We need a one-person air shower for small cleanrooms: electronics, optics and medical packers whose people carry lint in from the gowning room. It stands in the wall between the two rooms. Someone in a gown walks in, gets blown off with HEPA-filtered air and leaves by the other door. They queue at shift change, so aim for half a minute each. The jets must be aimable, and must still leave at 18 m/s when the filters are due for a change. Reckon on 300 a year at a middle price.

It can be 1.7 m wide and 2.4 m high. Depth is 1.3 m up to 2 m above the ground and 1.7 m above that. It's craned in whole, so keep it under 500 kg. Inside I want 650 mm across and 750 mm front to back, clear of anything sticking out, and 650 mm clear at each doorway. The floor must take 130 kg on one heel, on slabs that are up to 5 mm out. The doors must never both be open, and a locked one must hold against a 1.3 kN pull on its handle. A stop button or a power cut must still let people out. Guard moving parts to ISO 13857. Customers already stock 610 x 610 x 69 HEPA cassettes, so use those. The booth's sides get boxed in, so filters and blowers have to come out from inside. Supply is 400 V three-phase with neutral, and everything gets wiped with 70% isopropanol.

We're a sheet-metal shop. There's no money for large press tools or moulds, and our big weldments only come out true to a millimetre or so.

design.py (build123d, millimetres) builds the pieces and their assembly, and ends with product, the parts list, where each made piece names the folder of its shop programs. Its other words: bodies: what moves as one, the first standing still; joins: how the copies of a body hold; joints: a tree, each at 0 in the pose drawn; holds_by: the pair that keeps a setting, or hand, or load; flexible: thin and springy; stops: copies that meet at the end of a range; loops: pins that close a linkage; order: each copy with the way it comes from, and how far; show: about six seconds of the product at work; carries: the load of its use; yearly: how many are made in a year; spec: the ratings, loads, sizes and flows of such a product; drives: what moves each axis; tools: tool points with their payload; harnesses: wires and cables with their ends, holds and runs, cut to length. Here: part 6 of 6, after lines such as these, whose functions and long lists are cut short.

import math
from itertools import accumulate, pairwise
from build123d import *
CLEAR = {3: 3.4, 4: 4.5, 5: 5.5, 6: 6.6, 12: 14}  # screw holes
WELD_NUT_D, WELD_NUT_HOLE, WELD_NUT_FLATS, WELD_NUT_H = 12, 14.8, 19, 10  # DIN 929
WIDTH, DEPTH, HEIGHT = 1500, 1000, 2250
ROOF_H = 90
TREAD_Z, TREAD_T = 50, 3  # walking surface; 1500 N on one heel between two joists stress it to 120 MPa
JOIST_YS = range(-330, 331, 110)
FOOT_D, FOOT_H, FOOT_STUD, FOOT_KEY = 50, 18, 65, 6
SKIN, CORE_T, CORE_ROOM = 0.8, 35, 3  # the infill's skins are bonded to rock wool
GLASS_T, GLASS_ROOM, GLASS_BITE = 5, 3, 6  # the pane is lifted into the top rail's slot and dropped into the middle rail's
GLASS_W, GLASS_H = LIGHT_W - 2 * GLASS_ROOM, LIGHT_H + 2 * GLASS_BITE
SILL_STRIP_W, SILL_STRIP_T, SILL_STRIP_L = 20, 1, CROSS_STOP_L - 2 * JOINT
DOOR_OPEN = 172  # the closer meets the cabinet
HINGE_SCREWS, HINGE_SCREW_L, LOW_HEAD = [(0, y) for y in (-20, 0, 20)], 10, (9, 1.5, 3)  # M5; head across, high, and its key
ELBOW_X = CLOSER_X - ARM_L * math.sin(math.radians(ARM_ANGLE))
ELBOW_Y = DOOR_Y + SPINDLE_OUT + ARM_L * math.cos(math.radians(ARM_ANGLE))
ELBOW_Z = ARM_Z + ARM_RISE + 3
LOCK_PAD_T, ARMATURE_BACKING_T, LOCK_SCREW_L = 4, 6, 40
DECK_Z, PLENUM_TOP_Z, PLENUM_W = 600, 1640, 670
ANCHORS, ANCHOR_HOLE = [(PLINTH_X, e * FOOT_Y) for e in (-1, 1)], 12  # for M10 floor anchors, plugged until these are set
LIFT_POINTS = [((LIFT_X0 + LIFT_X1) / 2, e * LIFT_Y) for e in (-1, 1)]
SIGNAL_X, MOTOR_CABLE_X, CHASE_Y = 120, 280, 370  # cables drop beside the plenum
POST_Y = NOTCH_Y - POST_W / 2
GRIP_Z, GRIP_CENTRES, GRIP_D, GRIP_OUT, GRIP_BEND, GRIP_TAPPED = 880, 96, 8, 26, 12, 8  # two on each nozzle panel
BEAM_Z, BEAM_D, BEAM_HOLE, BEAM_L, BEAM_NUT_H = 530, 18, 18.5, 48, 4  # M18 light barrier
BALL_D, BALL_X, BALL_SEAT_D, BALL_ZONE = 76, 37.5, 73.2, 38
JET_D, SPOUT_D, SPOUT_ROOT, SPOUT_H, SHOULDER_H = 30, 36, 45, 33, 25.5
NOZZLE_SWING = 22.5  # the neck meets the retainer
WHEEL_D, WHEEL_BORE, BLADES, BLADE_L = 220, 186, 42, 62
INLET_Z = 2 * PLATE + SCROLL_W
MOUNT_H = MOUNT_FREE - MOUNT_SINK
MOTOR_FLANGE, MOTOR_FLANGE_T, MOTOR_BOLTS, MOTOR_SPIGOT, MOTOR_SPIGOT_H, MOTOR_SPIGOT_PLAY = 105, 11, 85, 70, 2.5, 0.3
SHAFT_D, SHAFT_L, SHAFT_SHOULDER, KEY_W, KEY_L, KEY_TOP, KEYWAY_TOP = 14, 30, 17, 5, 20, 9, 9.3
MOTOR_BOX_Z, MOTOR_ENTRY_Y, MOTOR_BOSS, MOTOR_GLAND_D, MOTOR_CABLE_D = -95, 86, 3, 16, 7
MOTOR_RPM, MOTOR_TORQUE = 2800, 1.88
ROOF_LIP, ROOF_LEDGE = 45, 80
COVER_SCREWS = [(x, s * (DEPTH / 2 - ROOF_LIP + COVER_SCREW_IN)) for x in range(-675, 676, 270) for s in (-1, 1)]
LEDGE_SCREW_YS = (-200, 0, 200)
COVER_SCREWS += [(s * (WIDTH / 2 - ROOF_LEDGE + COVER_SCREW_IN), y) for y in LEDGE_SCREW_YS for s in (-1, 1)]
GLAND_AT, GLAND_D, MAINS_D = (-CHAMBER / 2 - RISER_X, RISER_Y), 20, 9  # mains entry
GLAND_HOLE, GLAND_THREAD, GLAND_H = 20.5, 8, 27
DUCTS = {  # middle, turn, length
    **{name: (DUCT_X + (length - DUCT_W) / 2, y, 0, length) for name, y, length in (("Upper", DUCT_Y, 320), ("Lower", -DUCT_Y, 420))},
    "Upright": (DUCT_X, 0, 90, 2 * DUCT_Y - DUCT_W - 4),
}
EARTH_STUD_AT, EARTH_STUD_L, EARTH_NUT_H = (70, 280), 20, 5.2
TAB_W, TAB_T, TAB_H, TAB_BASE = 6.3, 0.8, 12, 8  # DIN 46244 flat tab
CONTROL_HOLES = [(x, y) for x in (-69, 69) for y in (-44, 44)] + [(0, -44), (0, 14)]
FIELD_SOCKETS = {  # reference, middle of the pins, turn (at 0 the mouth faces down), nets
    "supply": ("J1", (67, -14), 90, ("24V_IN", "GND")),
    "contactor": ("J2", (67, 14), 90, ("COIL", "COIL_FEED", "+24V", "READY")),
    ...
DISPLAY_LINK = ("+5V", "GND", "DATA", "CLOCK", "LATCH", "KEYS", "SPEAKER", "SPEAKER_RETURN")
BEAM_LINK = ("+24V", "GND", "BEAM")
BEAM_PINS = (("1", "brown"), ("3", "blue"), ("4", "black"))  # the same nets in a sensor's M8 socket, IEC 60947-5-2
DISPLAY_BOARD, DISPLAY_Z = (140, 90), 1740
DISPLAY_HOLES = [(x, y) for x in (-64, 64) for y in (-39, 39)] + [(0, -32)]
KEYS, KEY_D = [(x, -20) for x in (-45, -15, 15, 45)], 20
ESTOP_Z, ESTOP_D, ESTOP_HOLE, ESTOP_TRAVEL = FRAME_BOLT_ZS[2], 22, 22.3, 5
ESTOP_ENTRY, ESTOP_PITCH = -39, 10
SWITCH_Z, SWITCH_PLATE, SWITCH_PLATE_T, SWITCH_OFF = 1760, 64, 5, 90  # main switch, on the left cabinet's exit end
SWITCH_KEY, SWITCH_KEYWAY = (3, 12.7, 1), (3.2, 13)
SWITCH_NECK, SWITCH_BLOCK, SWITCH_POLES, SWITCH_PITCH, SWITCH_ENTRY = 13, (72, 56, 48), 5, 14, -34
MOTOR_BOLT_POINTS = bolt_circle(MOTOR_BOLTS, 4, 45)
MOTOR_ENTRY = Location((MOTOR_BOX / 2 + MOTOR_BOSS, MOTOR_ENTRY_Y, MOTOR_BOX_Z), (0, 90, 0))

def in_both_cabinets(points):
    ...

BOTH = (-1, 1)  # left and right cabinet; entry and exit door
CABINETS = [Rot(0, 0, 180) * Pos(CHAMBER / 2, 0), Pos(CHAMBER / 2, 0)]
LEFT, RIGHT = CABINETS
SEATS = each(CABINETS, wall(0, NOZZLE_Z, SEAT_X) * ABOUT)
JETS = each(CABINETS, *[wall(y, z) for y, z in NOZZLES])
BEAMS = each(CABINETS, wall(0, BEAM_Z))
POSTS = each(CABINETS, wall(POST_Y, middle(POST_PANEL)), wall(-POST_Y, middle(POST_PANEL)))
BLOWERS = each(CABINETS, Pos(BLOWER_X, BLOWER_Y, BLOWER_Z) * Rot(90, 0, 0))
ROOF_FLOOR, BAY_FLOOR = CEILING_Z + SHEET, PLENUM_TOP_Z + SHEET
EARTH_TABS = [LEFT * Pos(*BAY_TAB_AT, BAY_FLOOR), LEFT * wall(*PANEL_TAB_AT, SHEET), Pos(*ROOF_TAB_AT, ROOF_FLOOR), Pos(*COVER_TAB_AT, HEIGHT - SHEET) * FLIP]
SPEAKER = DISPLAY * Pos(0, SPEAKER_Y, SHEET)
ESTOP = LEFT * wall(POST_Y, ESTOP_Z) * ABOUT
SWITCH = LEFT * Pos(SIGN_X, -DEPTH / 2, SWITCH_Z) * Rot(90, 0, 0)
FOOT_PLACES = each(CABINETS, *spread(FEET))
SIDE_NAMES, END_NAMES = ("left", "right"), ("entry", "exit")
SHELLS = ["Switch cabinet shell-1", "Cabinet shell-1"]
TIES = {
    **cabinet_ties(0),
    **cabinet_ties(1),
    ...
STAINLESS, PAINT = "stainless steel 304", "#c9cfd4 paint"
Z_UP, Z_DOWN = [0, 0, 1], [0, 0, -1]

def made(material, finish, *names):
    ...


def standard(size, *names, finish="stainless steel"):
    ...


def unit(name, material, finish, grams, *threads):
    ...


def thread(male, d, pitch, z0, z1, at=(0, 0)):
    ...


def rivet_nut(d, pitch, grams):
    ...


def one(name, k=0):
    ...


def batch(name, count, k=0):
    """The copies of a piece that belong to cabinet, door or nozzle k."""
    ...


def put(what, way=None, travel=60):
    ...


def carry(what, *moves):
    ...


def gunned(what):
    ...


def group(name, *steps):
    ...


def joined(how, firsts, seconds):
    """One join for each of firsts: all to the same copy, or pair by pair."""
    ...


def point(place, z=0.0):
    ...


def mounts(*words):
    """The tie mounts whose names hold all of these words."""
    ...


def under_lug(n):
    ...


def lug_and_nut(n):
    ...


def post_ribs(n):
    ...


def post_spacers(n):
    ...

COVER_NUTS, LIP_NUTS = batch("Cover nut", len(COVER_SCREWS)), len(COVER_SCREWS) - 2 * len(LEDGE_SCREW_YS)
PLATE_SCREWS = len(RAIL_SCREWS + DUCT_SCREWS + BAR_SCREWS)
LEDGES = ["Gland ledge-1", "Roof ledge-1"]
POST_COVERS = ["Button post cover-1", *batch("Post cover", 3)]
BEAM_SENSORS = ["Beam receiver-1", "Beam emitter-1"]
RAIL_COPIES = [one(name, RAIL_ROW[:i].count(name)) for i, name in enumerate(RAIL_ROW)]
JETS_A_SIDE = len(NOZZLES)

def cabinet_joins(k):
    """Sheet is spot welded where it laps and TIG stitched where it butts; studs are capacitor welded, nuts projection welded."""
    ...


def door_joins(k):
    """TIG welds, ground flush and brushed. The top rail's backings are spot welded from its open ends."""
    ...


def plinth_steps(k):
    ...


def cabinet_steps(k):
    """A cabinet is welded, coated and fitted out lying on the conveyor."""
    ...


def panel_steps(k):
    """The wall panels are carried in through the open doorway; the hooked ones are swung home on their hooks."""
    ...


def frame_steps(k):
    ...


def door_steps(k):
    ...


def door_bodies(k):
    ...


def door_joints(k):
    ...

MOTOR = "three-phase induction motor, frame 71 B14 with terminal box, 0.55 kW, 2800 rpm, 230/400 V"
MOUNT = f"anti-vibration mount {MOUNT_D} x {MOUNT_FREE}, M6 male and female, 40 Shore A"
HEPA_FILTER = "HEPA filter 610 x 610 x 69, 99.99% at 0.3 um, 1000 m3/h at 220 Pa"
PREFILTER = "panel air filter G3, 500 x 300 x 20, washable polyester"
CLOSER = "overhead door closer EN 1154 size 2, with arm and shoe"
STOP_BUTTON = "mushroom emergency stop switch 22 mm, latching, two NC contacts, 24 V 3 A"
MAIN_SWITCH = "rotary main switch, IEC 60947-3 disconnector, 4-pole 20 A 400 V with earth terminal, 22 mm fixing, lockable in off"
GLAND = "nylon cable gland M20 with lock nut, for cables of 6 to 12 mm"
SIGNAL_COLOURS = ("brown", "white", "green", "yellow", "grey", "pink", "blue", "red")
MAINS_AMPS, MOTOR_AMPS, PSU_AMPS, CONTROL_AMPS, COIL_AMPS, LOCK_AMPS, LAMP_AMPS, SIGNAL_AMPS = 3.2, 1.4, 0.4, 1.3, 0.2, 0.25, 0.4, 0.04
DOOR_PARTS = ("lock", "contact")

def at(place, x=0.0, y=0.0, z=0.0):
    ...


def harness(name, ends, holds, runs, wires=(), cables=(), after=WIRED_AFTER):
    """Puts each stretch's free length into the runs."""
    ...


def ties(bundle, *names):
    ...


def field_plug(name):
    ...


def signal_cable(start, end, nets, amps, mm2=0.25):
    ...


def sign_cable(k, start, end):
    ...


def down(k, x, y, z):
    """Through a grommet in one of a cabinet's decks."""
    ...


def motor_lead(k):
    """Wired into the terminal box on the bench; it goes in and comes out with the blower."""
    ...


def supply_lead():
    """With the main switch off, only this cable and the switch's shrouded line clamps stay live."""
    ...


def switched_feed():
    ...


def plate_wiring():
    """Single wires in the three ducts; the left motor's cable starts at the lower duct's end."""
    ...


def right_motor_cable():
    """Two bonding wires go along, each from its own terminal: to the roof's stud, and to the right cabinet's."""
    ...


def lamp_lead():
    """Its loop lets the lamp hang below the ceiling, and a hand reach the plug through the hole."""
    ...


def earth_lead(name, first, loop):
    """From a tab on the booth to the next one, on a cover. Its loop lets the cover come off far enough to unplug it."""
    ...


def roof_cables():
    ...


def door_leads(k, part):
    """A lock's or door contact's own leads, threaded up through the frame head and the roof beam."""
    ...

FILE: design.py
def chase_cables(k):
    """The light barrier's cable, and on the left the stop button's. Each ends in a loop that lets its panel come off."""
    side, cabinet = SIDE_NAMES[k], CABINETS[k]
    high, low, last = f"{side} signal high", f"{side} signal low", f"{side} beam"
    ends = {
        "sign": {"board": one("Sign board", k), "ref": "J2", "fitted_in_place": True},
        "sensor": {"on": BEAM_SENSORS[k], "by": "M8 3", "at": point(BEAMS[k], BEAM_L), "out": [BOTH[k], 0, 0]},
    }
    holds = {**ties(4.5 if k else 7.5, high), **ties(4.5, low, last)}
    above = down(k, SIGNAL_X, CHASE_Y, PLENUM_TOP_Z) if k else ["meet", at(cabinet, SIGNAL_X, CHASE_Y, PLENUM_TOP_Z)]
    runs = [["sign", *above, high, low, *down(k, SIGNAL_X, CHASE_Y, DECK_Z), last, at(cabinet, SIGNAL_X + 60, 40, BEAM_Z), "sensor"]]
    cores = [[net, str(n), pin, colour, SIGNAL_AMPS] for n, (net, (pin, colour)) in enumerate(zip(BEAM_LINK[:3 - k], BEAM_PINS), 1)]
    cables = [{"kind": f"{len(cores)}x0.25 cable", "from": "sign", "to": "sensor", "cores": cores}]
    if k:
        return harness("Right chase", ends, holds, runs, cables=cables)
    nets, amps = FIELD_SOCKETS["stop"][3], (COIL_AMPS, COIL_AMPS, 2 * LOCK_AMPS, 2 * LOCK_AMPS)
    ends |= {
        "stop": field_plug("stop"), "cores": {"by": "strip", "at": point(ESTOP, -90), "along": [1, 0, 0]},
        **{
            name: {"on": "Emergency stop contacts-1", "by": "ferrule", "at": at(ESTOP, 0, s * 13, ESTOP_ENTRY), "out": [0, 0, s], "row": [0, 1, 0], "pitch": ESTOP_PITCH}
            for name, s in (("upper", 1), ("lower", -1))
        },
    }
    holds["meet"] = {"at": at(cabinet, SIGNAL_X, CHASE_Y, BAY_FLOOR + 40), "along": Z_DOWN}
    runs += [["meet", "stop"], [high, at(cabinet, SIGNAL_X + 40, POST_Y, ESTOP_Z - 70), at(cabinet, SIGNAL_X + 60, POST_Y + 20, ESTOP_Z - 10), "cores", "upper"], ["cores", "lower"]]
    clamped = zip(nets, ("upper.1", "lower.1", "upper.2", "lower.2"), SIGNAL_COLOURS, amps)
    wires = [[net, f"cores.{pin}", clamp, f"0.25 mm2 {colour}", load] for pin, (net, clamp, colour, load) in enumerate(clamped, 1)]
    return harness("Left chase", ends, holds, runs, wires, [*cables, signal_cable("stop", "cores", nets, amps)])


def entry_sign_cable():
    ends = {"board": field_plug("entry sign"), "sign": {"board": "Sign board-1", "ref": "J1"}}
    return harness("Entry sign", ends, {}, [["board", "sign"]], cables=[sign_cable(0, "board", "sign")], after="Power plate screw-1")


def display_cable():
    """Its loop on the bay's floor lets the control panel come off."""
    ends = {"board": {"board": "Control board-1", "ref": "J9"}, "panel": {"board": "Display board-1", "ref": "J1"}}
    holds = ties(5, "left bay", "display")
    holds["display"]["after"] = "Display screw-1"
    runs = [["board", "left bay", at(LEFT, SIGNAL_X + 50, -180, BAY_FLOOR + 5), at(LEFT, 90, -270, BAY_FLOOR + 20), "display", "panel"]]
    return harness("Display", ends, holds, runs, cables=[signal_cable("board", "panel", [*DISPLAY_LINK[:-1], "GND>SPEAKER_RETURN"], [0.2] * 8, 0.14)])


def speaker_leads():
    ends = {"board": {"board": "Display board-1", "ref": "J2"}, "tags": {"on": "Loudspeaker-1", "by": "solder", "at": at(SPEAKER, -16, 0, 8), "out": [-1, 0, 0], "row": Z_UP, "pitch": 8}}
    wires = [[net, f"board.{pin}", f"tags.{pin}", f"AWG26 {colour}", 0.2] for pin, (net, colour) in enumerate(zip(DISPLAY_LINK[-2:], ("red", "black")), 1)]
    return harness("Loudspeaker", ends, {}, [{"via": ["board", "tags"], "cover": "twisted"}], wires, after="Display screw-1")


product = {
    "name": "Cleanroom air shower, one person, blown from both sides",
    "yearly": 300,
    "pieces": {
        **made(
            STAINLESS, "stainless steel", "Floor pan", "Floor joist", "Plinth", "Sill bearer", "Tread", "Nozzle panel", "Nozzle panel rib", "Nozzle retainer", "Lower panel",
            "Prefilter pocket", "Return grille", "Button post cover", "Post cover", "Control panel", "Upper panel", "Upper panel rib", "Frame jamb", "Frame sill",
            "Entry frame head", "Exit frame head", "Jamb stop", "Sill stop", "Entry head stop", "Exit head stop", "Hinge pin", "Hinge socket", "Hinge stile", "Lock stile",
            "Stile cap", "Bottom rail", "Middle rail", "Entry top rail", "Exit top rail", "Closer backing", "Infill pan", "Handle sleeve", "Handle spigot", "Filter clamp",
            "Foot bearer", "Cross rib", "Glass channel", "Lock pad", "Armature backing", "Panel spacer", "Top rib", "Short post rib", "Long post rib", "Hook plate", "Sill plate", "Frame shim",
            "Entry hinge jamb", "Exit hinge jamb", "Hinge backing", "Hinge shim",
        ),

        **{f"{name} hinge flag": {"folder": "hinge_flag", "material": STAINLESS, "finish": "stainless steel"} for name in ("Frame", "Door")},
        **made(STAINLESS, "polished stainless steel", "Nozzle dish", "Nozzle ball", "Outer handle", "Inner handle", "Handle rose", "Sign plate"),
        **made(
            "steel DC01", PAINT, "Cabinet shell", "Switch cabinet shell", "Face frame", "Cabinet floor", "Blower stool", "Blower deck", "Plenum side", "Filter wall", "Filter ledge", "Plenum top",
            "Cabinet top", "Lifting pad", "Bay rib", "Wall rib", "Roof pan", "Roof ledge", "Roof beam", "Roof cover", "Gland ledge", "Door header", "Ported plenum side", "Ceiling angle",
        ),
        **made("mild steel S235", PAINT, "Shoe backing", "Seat bar", "Lifting sleeve"),
        **made(
            "steel DC01", "zinc steel", "Blower base", "Scroll motor side", "Scroll inlet side", "Scroll wrap", "Outlet flange", "Inlet ring", "Inlet guard",
            "Impeller disc", "Impeller vane", "Impeller ring",
        ),
        **made("mild steel S235", "zinc steel", "Impeller hub"),
        **made("galvanised steel DX51D", "zinc steel", "Power plate", "Tie bar"),
        **made("foam", "black rubber", "Head seal", "Sill seal", "Outlet gasket", "Nozzle panel gasket", "Lower panel gasket", "Upper panel gasket", "Post gasket", "Friction ring"),
        **{name: {**piece, "flexible": True} for name, piece in made("rubber EPDM", "black rubber", "Jamb gasket", "Cross gasket").items()},
        **{f"{name} block": {"folder": "setting_block", "material": "rubber EPDM", "finish": "black rubber"} for name in ("Setting", "Infill")},
        **made("silicone", "clear", "Pane edge seal", "Glazing wedge"),
        **made("silicone", "white rubber", "Seat sealant"),
        **made("silicone", "light grey rubber", "Joint seal", "Ceiling seal", "Infill seal"),
        **made("phosphor bronze", "bronze", "Hinge bush"),
        **made("ABS", "black plastic", "Sign mask"),
        **made("PC", "clear", "Key foil", "Key pad"),
        **made("FR4", "green plastic", "Control board", "Display board", "Sign board"),
        **standard("CLINCH M4", "Panel nut", "Grille nut", "Rail nut", "Cover nut"),
        **standard("CLINCH M6", "Stool nut", "Power plate nut", "Test port nut", "Plinth nut", "Roof nut"),
        "Test port washer": {"bought": "NYLON M6", "finish": "white plastic"},
        **standard("STANDOFF M3x10", "Display standoff", "Board standoff"),
        **standard("TAPPING 2.5x7", "Sign screw"),
        **standard("ISO4032 M3", "Nozzle nut"),
        **standard("ISO4032 M12", "Foot lock nut"),
        **standard("ISO7089 M6", "Armature spacer"),
        **standard("ISO7089 M12", "Foot washer"),
        **standard("ISO7380 M3x6", "Display screw", "Board screw"),
        **standard("ISO7380 M3x8", "Inlet screw"),
        **standard("ISO7380 M4x8", "Grille screw", "Rail screw", "Cover screw", "Grip screw"),
        **standard("ISO7380 M4x10", "Panel screw"),
        **standard("ISO7380 M5x12", "Shoe screw"),
        **standard("ISO7380 M5x16", "Closer screw"),
        **standard("ISO7380 M6x8", "Mount screw", "Plinth screw", "Roof screw"),
        **standard("ISO7380 M6x12", "Motor screw", "Power plate screw"),
        "Lock screw": unit(f"socket cap screw M4 x {LOCK_SCREW_L}, class 10.9, zinc flake", "steel, class 10.9", "zinc steel", 4.7, thread(True, 4, 0.7, -LOCK_SCREW_L / 2, -LOCK_SCREW_L)),
        "Hinge screw": unit(f"ultra-low head socket screw M5 x {HINGE_SCREW_L}, stainless A2", STAINLESS, "stainless steel", 2, thread(True, 5, 0.8, 0, -HINGE_SCREW_L)),
        **standard("ISO4762 M5x12", "Hub screw"),
        **standard("ISO4762 M5x20", "Frame screw"),
        **standard("ISO4762 M6x10", "Test port screw"),
        **standard("ISO4762 M6x16", "Armature screw"),
        **standard("ISO4762 M6x65", "Handle bolt"),
        **standard("ISO4026 M4x4", "Handle set screw"),
        "Nozzle stud": unit("weld stud M3 x 8, ISO 13918 PT, stainless A2", STAINLESS, "stainless steel", 0.43, thread(True, 3, 0.5, 1.5, 8)),
        **{
            name: unit(f"weld stud M6 x {length}, ISO 13918 PT, steel 4.8, copper plated", "mild steel S235", "copper plated steel", grams, thread(True, 6, 1, 1, length))
            for name, length, grams in (("Clamp stud", 16, 3), ("Earth stud", EARTH_STUD_L, 3.7))
        },
        "Clamp nut": unit("serrated flange nut M6, class 8, zinc plated, DIN 6923", "steel, class 8", "zinc steel", 3.8, thread(False, 6, 1, 0, 6)),
        **standard("ISO4032 M6", "Earth base nut", "Earth nut", finish="zinc steel"),
        **standard("ISO7089 M6", "Earth washer", finish="zinc steel"),
        **standard("ISO7089 M8", "Earth seat washer", finish="zinc steel"),
        "Earth lug": unit("crimp ring lug M6 for 2.5 mm2, DIN 46234, tinned copper", "copper", "tin", 1.2),
        "Earth lock washer": unit("spring lock washer M6, DIN 127 B, 6.1 x 11.8 x 1.6", "zinc steel", "zinc steel", 0.9),
        "Foot weld nut": unit("hexagon weld nut M12, DIN 929, stainless A2", STAINLESS, "stainless steel", 15, thread(False, WELD_NUT_D, 1.75, 0, WELD_NUT_H)),
        "Lifting weld nut": unit("hexagon weld nut M12, DIN 929, plain steel", "mild steel S235", PAINT, 15, thread(False, WELD_NUT_D, 1.75, 0, WELD_NUT_H)),
        "Levelling foot": unit(
            f"levelling foot M12 x {FOOT_STUD}, base {FOOT_D}, stainless, hexagon socket in the stud's end, 500 kg", STAINLESS, "stainless steel", 170,
            thread(True, WELD_NUT_D, 1.75, FOOT_H, FOOT_H + FOOT_STUD),
        ),
        "Frame washer": unit("toothed lock washer DIN 6798 A for M5, stainless", "stainless spring steel 301", "stainless steel", 0.23),
        "Plinth washer": unit("toothed lock washer DIN 6798 A for M6, stainless", "stainless spring steel 301", "stainless steel", 0.3),
        "Earth tab": unit(f"weld-on earth tab {TAB_W} x {TAB_T}, stainless A2", STAINLESS, "stainless steel", 0.8),
        "Frame rivet nut": rivet_nut(5, 0.8, 2),
        "Hub washer": unit("large or penny washer M5, 25 x 1.5, zinc steel", "zinc steel", "zinc steel", 5.5),
        "Armature guide pin": unit("slotted spring pin ISO 8752 4 x 16, heavy duty, stainless", "stainless spring steel 301", "stainless steel", 0.93),
        "Anchor plug": unit(f"push-in rubber blanking plug for a {ANCHOR_HOLE} mm hole", "rubber EPDM", "black rubber", 1.8),
        "Lifting plug": unit(f"push-in rubber blanking plug for a {CLEAR[WELD_NUT_D]} mm hole", "rubber EPDM", "light grey rubber", 2.3),
        "Panel grip": unit(
            f"stainless bow handle, bar {GRIP_D}, centres {GRIP_CENTRES}, tapped M4", STAINLESS, "polished stainless steel", 53,
            *[thread(False, 4, 0.7, 0, GRIP_TAPPED, (s * GRIP_CENTRES / 2, 0)) for s in BOTH],
        ),
        "Armature washer": unit("rubber washer 6.4 x 18 x 2", "rubber", "black rubber", 0.5),
        **dict.fromkeys(("Cabinet grommet", "Beam grommet", "Head grommet"), {**unit("rubber grommet for a 20 mm hole, 20 x 15, 1.5 mm panel", "rubber", "black rubber", 1.9), "flexible": True}),
        "Mains gland": unit(GLAND, "pa6", "light grey plastic", 12.8, thread(True, GLAND_D, 1.5, 0, -GLAND_THREAD)),
        "Motor gland": unit("nylon cable gland M16, for cables of 4 to 8 mm", "pa6", "light grey plastic", 8, thread(True, MOTOR_GLAND_D, 1.5, 0, -GLAND_THREAD)),
        "Tie mount": unit("self-adhesive cable tie mount 28 x 28, four-way", "pa6", "white plastic", 2.5),
        "Lead tube": unit("nylon spacer sleeve 8 x 6 x 25", "pa6", "white plastic", 0.6),
        "Sill strip": unit(f"self-adhesive non-slip strip without grit, black, {SILL_STRIP_W} x {SILL_STRIP_T}, cut to {SILL_STRIP_L}", "PVC", "black plastic", 20),
        **{f"{name} duct": unit(f"slotted wiring duct 40 x 60, cut to {length}", "PVC", "grey plastic", round(0.23 * length)) for name, (*_, length) in DUCTS.items()},
        **{f"{name} duct lid": unit(f"snap-on lid for a 40 mm wiring duct, cut to {length}", "PVC", "grey plastic", round(0.12 * length)) for name, (*_, length) in DUCTS.items()},
        "Gland nut": unit(GLAND, "pa6", "light grey plastic", 2, thread(False, GLAND_D, 1.5, 0, 6)),
        "Mount stud plate": unit(MOUNT, "zinc steel", "zinc steel", 8.9, thread(True, 6, 1, 0, -18)),
        "Mount rubber": unit(MOUNT, "rubber", "black rubber", 7),
        "Mount nut plate": unit(MOUNT, "zinc steel", "zinc steel", 7.1, thread(False, 6, 1, MOUNT_H, MOUNT_H - 7)),
        "Motor housing": unit(
            MOTOR, "aluminium", "grey paint", 5250, *[thread(False, 6, 1, 0, -MOTOR_FLANGE_T, at) for at in MOTOR_BOLT_POINTS],
            {"male": False, "d": MOTOR_GLAND_D, "pitch": 1.5, "from": point(MOTOR_ENTRY), "to": point(MOTOR_ENTRY, -GLAND_THREAD)},
        ),
        "Motor terminal block": unit(MOTOR, "PA6-GF30 V0", "black plastic", 30),
        "Motor cowl": unit(MOTOR, "mild steel", "black paint", 180),
        "Motor shaft": unit(MOTOR, "steel C45", "steel", 540, thread(False, 5, 0.8, SHAFT_L, SHAFT_L - 12.5)),
        "HEPA filter frame": unit(HEPA_FILTER, "aluminium", "aluminium", 900),
        "HEPA filter media": unit(HEPA_FILTER, "glass fibre filter paper", "white plastic", 2600),
        "HEPA filter gasket": unit(HEPA_FILTER, "foam", "black rubber", 50),
        "Prefilter frame": unit(PREFILTER, "aluminium", "aluminium", 200),
        "Prefilter mat": unit(PREFILTER, "polyester filter felt", "white plastic", 60),
        "Window pane": unit(f"toughened glass {GLASS_W} x {GLASS_H} x {GLASS_T}, edges ground", "glass", "clear", 7300),
        "Infill core": unit(f"rock wool door core board {CORE_T} thick, 120 kg/m3, foil wrapped, cut to size", "rock wool", "aluminium", 2370),
        "Closer body": unit(CLOSER, "aluminium", "#d9dbe3 paint", 700),
        "Closer arm": unit(CLOSER, "steel", "#c5c8d0 paint", 250),
        "Closer link": unit(CLOSER, "steel", "#d9dbe3 paint", 140),
        "Closer shoe": unit(CLOSER, "steel", "#c5c8d0 paint", 55),
        "Lock magnet": unit("magnetic door lock 1800 N, 24 V 6 W", "aluminium", "aluminium", 750),
        "Lock armature": unit("armature plate 130 x 33 x 11 for a magnetic lock", "steel", "zinc steel", 360),
        "Door sensor": unit("snap-in reed door contact 9.5 mm for steel frames, 24 V", "abs", "white plastic", 4),
        "Sensor magnet": unit("snap-in magnet 9.5 mm for a door contact", "abs", "white plastic", 5),
        "Beam receiver": unit("through-beam photoelectric sensor M18, receiver, PNP 24 V", "brass", "chrome", 45, thread(True, BEAM_D, 1, -6, 40)),
        "Beam emitter": unit("through-beam photoelectric sensor M18, infrared emitter, 24 V", "brass", "chrome", 45, thread(True, BEAM_D, 1, -6, 40)),
        "Beam nut": unit("panel nut M18 x 1", "brass", "chrome", 8, thread(False, BEAM_D, 1, 0, BEAM_NUT_H)),
        "Emergency stop body": unit(STOP_BUTTON, "pa6", "yellow plastic", 14, thread(True, ESTOP_D, 1.5, -13, -0.5)),
        "Emergency stop head": unit(STOP_BUTTON, "pa6", "red plastic", 14),
        "Emergency stop nut": unit(STOP_BUTTON, "pa6", "grey plastic", 4, thread(False, ESTOP_D, 1.5, 0, 6)),
        "Emergency stop contacts": unit(STOP_BUTTON, "pa6", "grey plastic", 28),
        "Main switch plate": unit(MAIN_SWITCH, "pa6", "yellow plastic", 40, thread(True, ESTOP_D, 1.5, -SWITCH_NECK, -SWITCH_KEY[2])),
        "Main switch handle": unit(MAIN_SWITCH, "pa6", "red plastic", 25),
        "Main switch nut": unit(MAIN_SWITCH, "pa6", "grey plastic", 4, thread(False, ESTOP_D, 1.5, 0, 6)),
        "Main switch block": unit(MAIN_SWITCH, "PA6-GF30 V0", "grey plastic", 170),
        "Loudspeaker": unit("voice loudspeaker 50 mm, 8 ohm, 1 W", "zinc steel", "zinc steel", 37),
        "Ceiling lamp": unit("recessed LED downlight 150 with spring clips, 24 V 9 W", "aluminium", "white plastic", 220),
        "DIN rail": unit("top hat rail EN 60715 35 x 7.5, 400 long", "zinc steel", "zinc steel", 140),
        "Earth terminal": unit("rail earth terminal 2.5 mm2, bonded to the rail", "PA6-GF30 V0", "green plastic", 10),
        **{name: unit(sold_as, "PA6-GF30 V0", "light grey plastic", grams) for name, sold_as, grams in (
            ("End clamp", "end bracket for a 35 mm rail", 9),
            ("Terminal", "rail terminal 2.5 mm2 24 A", 7.3),
            ("Main breaker", "circuit breaker 4-pole C10 400 V", 272),
            ("Control breaker", "circuit breaker 1-pole C2 230 V", 68),
            ("Contactor", "contactor 3-pole 9 A, coil 24 V DC", 130),
            ("Motor protector", "motor protection breaker 3-pole 1 to 1.6 A 400 V, with transverse auxiliary contact NO", 280),
            ("Power supply", "rail power supply 24 V 5 A 120 W", 432),
        )},
    },
    "bodies": {
        "booth": ["Floor pan-1"],
        **door_bodies(0),
        **door_bodies(1),
        **{
            f"{side} blower": [*[one(name, k) for name in ("Motor shaft", "Impeller hub", "Impeller disc", "Impeller ring", "Hub washer", "Hub screw")], *batch("Impeller vane", BLADES, k)]
            for k, side in enumerate(SIDE_NAMES)
        },
        **{f"nozzle {n + 1}": [one("Nozzle ball", n)] for n in range(len(JETS))},
        "stop button": ["Emergency stop head-1"],
        "main switch": ["Main switch handle-1"],
    },
    # The threads of blowers, nozzles, hinges, locks, closers and handles get medium threadlocker, and the chamber's corners a bead of silicone; neither is listed
    "joins": [
        *joined("weld", [*batch("Floor joist", len(JOIST_YS)), *batch("Plinth", 2), *batch("Sill bearer", 2)], "Floor pan-1"),
        *[join for plinth in batch("Plinth", 2) for join in joined("weld", batch("Sill bearer", 2), plinth)],
        ["Tread-1", "Floor pan-1", "rests"],
        *cabinet_joins(0),
        *cabinet_joins(1),
        *door_joins(0),
        *door_joins(1),
        *[join for n, cover in enumerate(POST_COVERS) for join in joined("weld", post_ribs(n), cover)],
        *joined("glue", batch("Post gasket", 4), POST_COVERS),
        *[join for n in range(len(POSTS)) for join in joined("press", post_spacers(n), one("Post gasket", n))],
        *joined("press", COVER_NUTS, ["Roof pan-1"] * LIP_NUTS + LEDGES * len(LEDGE_SCREW_YS)),
        *joined("weld", ["Plenum top-1", "Control panel-1", "Roof pan-1", "Roof cover-1"], batch("Earth tab", len(EARTH_TABS))),
        *joined("weld", [*LEDGES, *batch("Roof beam", 2), *batch("Shoe backing", 2), *batch("Door header", 2), *batch("Ceiling angle", 2), *batch("Lifting sleeve", 4)], "Roof pan-1"),
        *joined("press", batch("Lifting plug", 4), batch("Lifting sleeve", 4)),
        ["Earth stud-3", "Roof beam-2", "weld"],
        ["Ceiling lamp-1", "Roof pan-1", "snap"],
        *joined("press", batch("Power plate nut", 4), [rib for rib in batch("Bay rib", 2) for _ in BOTH]),
        *joined("press", [*batch("Rail nut", PLATE_SCREWS), *batch("Board standoff", len(CONTROL_HOLES))], "Power plate-1"),
        *[[f"{name} duct lid-1", f"{name} duct-1", "snap"] for name in DUCTS],
        *joined("glue", mounts(), [sheet for sheet, _ in TIES.values()]),
        *joined("snap", RAIL_COPIES, "DIN rail-1"),
        *joined("press", batch("Display standoff", len(DISPLAY_HOLES)), "Control panel-1"),
        *joined("glue", ["Key foil-1", "Loudspeaker-1"], "Control panel-1"),
        *joined("glue", batch("Key pad", len(KEYS)), "Key foil-1"),
    ],
    "joints": [
        *door_joints(0),
        *door_joints(1),
        *[{"name": f"{side} blower", "type": "hinge", "on": "booth", "moves": f"{side} blower", "at": point(place), "axis": [0, -s, 0]} for s, side, place in zip(BOTH, SIDE_NAMES, BLOWERS)],
        *[
            {
                "name": f"nozzle {n + 1}", "type": "ball", "on": "booth", "moves": f"nozzle {n + 1}", "at": point(place, BALL_X), "axis": [-BOTH[n // JETS_A_SIDE], 0, 0],
                "range": [-NOZZLE_SWING, NOZZLE_SWING], "holds_by": [one("Friction ring", n), one("Nozzle ball", n)],
            }
            for n, place in enumerate(JETS)
        ],
        {
            "name": "stop button", "type": "slide", "on": "booth", "moves": "stop button", "at": point(ESTOP, 11), "axis": [-1, 0, 0], "range": [0, ESTOP_TRAVEL],
            "holds_by": ["Emergency stop body-1", "Emergency stop head-1"],
        },
        {
            "name": "main switch", "type": "hinge", "on": "booth", "moves": "main switch", "at": point(SWITCH), "axis": [0, 1, 0], "range": [0, SWITCH_OFF],
            "holds_by": ["Main switch plate-1", "Main switch handle-1"],
        },
    ],
    "loops": [{"between": [f"{end} closer arm", f"{end} closer link"], "at": [ELBOW_X, e * ELBOW_Y, ELBOW_Z + 8], "axis": Z_UP} for e, end in zip(BOTH, END_NAMES)],
    "stops": [
        *[{"joint": f"{end} door", "at": 0, "between": [one("Lock armature", k), one("Lock magnet", k)]} for k, end in enumerate(END_NAMES)],
        *[{"joint": f"{end} door", "at": DOOR_OPEN, "between": [one("Closer body", k), SHELLS[1]]} for k, end in enumerate(END_NAMES)],
    ],
    "drives": [
        {"joint": f"{side} blower", "by": [one("Motor housing", k), one("Motor shaft", k)], "rated": MOTOR_TORQUE, "peak": 2.2 * MOTOR_TORQUE, "speed": 6 * MOTOR_RPM, "brake": False}
        for k, side in enumerate(SIDE_NAMES)
    ],
    "tools": [{"on": "Tread-1", "at": [0, 0, TREAD_Z], "payload_kg": 150}],
    "carries": [{"on": ["Tread-1"], "newtons": 1500}],
    "order": [
        group(
            "base",
            put("Floor pan-1"), put(batch("Floor joist", len(JOIST_YS)), Z_DOWN), *plinth_steps(0), *plinth_steps(1), put(batch("Sill bearer", 2), Z_DOWN),
            put(batch("Levelling foot", len(FOOT_PLACES)), Z_DOWN, 100),
        ),
        put("@base"),
        *cabinet_steps(0),
        *cabinet_steps(1),
        *frame_steps(0),
        *frame_steps(1),
        put("Tread-1", Z_UP, HEIGHT),
        group(
            "roof",
            put("Roof pan-1"), *[carry(COVER_NUTS[k:LIP_NUTS:2], [0, 0, -10], [0, -e * ROOF_LIP, 0], [0, 0, 40]) for k, e in enumerate(BOTH)], put("Earth tab-3", Z_UP, 120),
            *[group(f"ledge {k + 1}", put(LEDGES[k]), put(COVER_NUTS[LIP_NUTS + k::2], Z_DOWN)) for k in range(2)],
            *[carry(one("Shoe backing", k), [0, -e * (ROOF_LIP + 10), 0], [0, 0, 80]) for k, e in enumerate(BOTH)],
            *[carry(one("Door header", k), [0, 0, -5], [0, -e * (ROOF_LIP + 10), 0], [0, 0, 80]) for k, e in enumerate(BOTH)],
            *[carry(one("Lifting sleeve", n), [0, -math.copysign(ROOF_LIP, y), 0], [0, 0, 120]) for n, (_, y) in enumerate(in_both_cabinets(LIFT_POINTS))],
            put(batch("Ceiling angle", 2), Z_UP, 120), put(batch("Roof beam", 2), Z_UP, 120),
            put("@ledge 1", Z_UP, 120), put("@ledge 2", Z_UP, 120), put("Earth stud-3", [0, -1, 0], 30), put(batch("Beam grommet", 2), [0, -1, 0], 30),
            *[carry(part, [0, -40, 0], [0, 0, 120]) for part in under_lug(2)],
            put(mounts("roof"), Z_UP, 120), put("Ceiling lamp-1", Z_DOWN), put("Mains gland-1", Z_UP), carry("Gland nut-1", [0, 0, -20], [ROOF_LEDGE, 0, 0], [0, 0, 60]),
        ),
        put("@roof", Z_UP, 100),
        put(batch("Roof screw", 8), Z_UP, 120),
        gunned([*batch("Joint seal", 4), *batch("Ceiling seal", 2)]),
        *[carry(part, [0, 0, 60], [-400, 0, 0], [0, -1100, 0]) for part in lug_and_nut(1)],
        *[carry(part, [0, -40, 0], [0, 0, 120]) for part in lug_and_nut(2)],
        group("roof cover", put("Roof cover-1"), put("Earth tab-4", Z_DOWN)),
        put("@roof cover", Z_UP),
        put([*batch("Cover screw", len(COVER_SCREWS)), *batch("Lifting plug", 4)], Z_UP),
        *panel_steps(0),
        *panel_steps(1),
        *door_steps(0),
        *door_steps(1),
    ],
    "harnesses": [
        supply_lead(), switched_feed(), plate_wiring(), right_motor_cable(), motor_lead(0), motor_lead(1), roof_cables(), *[door_leads(k, part) for k in range(2) for part in DOOR_PARTS],
        chase_cables(0), chase_cables(1), entry_sign_cable(), display_cable(), speaker_leads(), lamp_lead(),
        earth_lead("Panel earth", 0, at(LEFT, 90, 90, DISPLAY_Z)), earth_lead("Cover earth", 2, [GLAND_AT[0], 0, HEIGHT - ROOF_H / 2]),
    ],
    "show": [
        {"move": {"entry door": 95}, "seconds": 1.2},
        {"light": True, "seconds": 0.2},
        {"move": {f"nozzle {n + 1}.{way}": 14 * (-1) ** n for n in range(len(JETS)) for way in ("tilt", "lean")}, "seconds": 0.8},
        {"move": {"entry door": 0}, "seconds": 1.2},
        {"move": {"left blower": 2880, "right blower": 2880}, "seconds": 1.6, "steady": True},
        {"move": {"exit door": 95}, "seconds": 1},
        {"move": {"exit door": 0}, "seconds": 1},
    ],
    "spec": {
        "size": [WIDTH, None, HEIGHT],  # the body is 1000 deep; the closer arms stand out at both ends
        "grams": 385000,
        "volts": 400,
        "watts": 1150,  # the motors' rated output and the controls; at its working point it draws about 850
        "rpm": MOTOR_RPM,
        "bar": 0.008,
        "range_c": [-5, 45],
        "meets": ["air"],
        "wetted": [*batch("Nozzle panel", 2), *batch("Nozzle ball", len(JETS))],
        "mates": [[one("Filter wall", k), "HEPA 610 x 610 seat", point(place), [-s, 0, 0]] for k, (s, place) in enumerate(zip(BOTH, SEATS))],
        "flows": [
            {"of": "air", "bar": 0.008, "in": point(blower, INLET_Z), "out": point(JETS[k * JETS_A_SIDE], BALL_X - SPOUT_H + 2), "bore": JET_D - 2}
            for k, blower in enumerate(BLOWERS)
        ],
    },
}
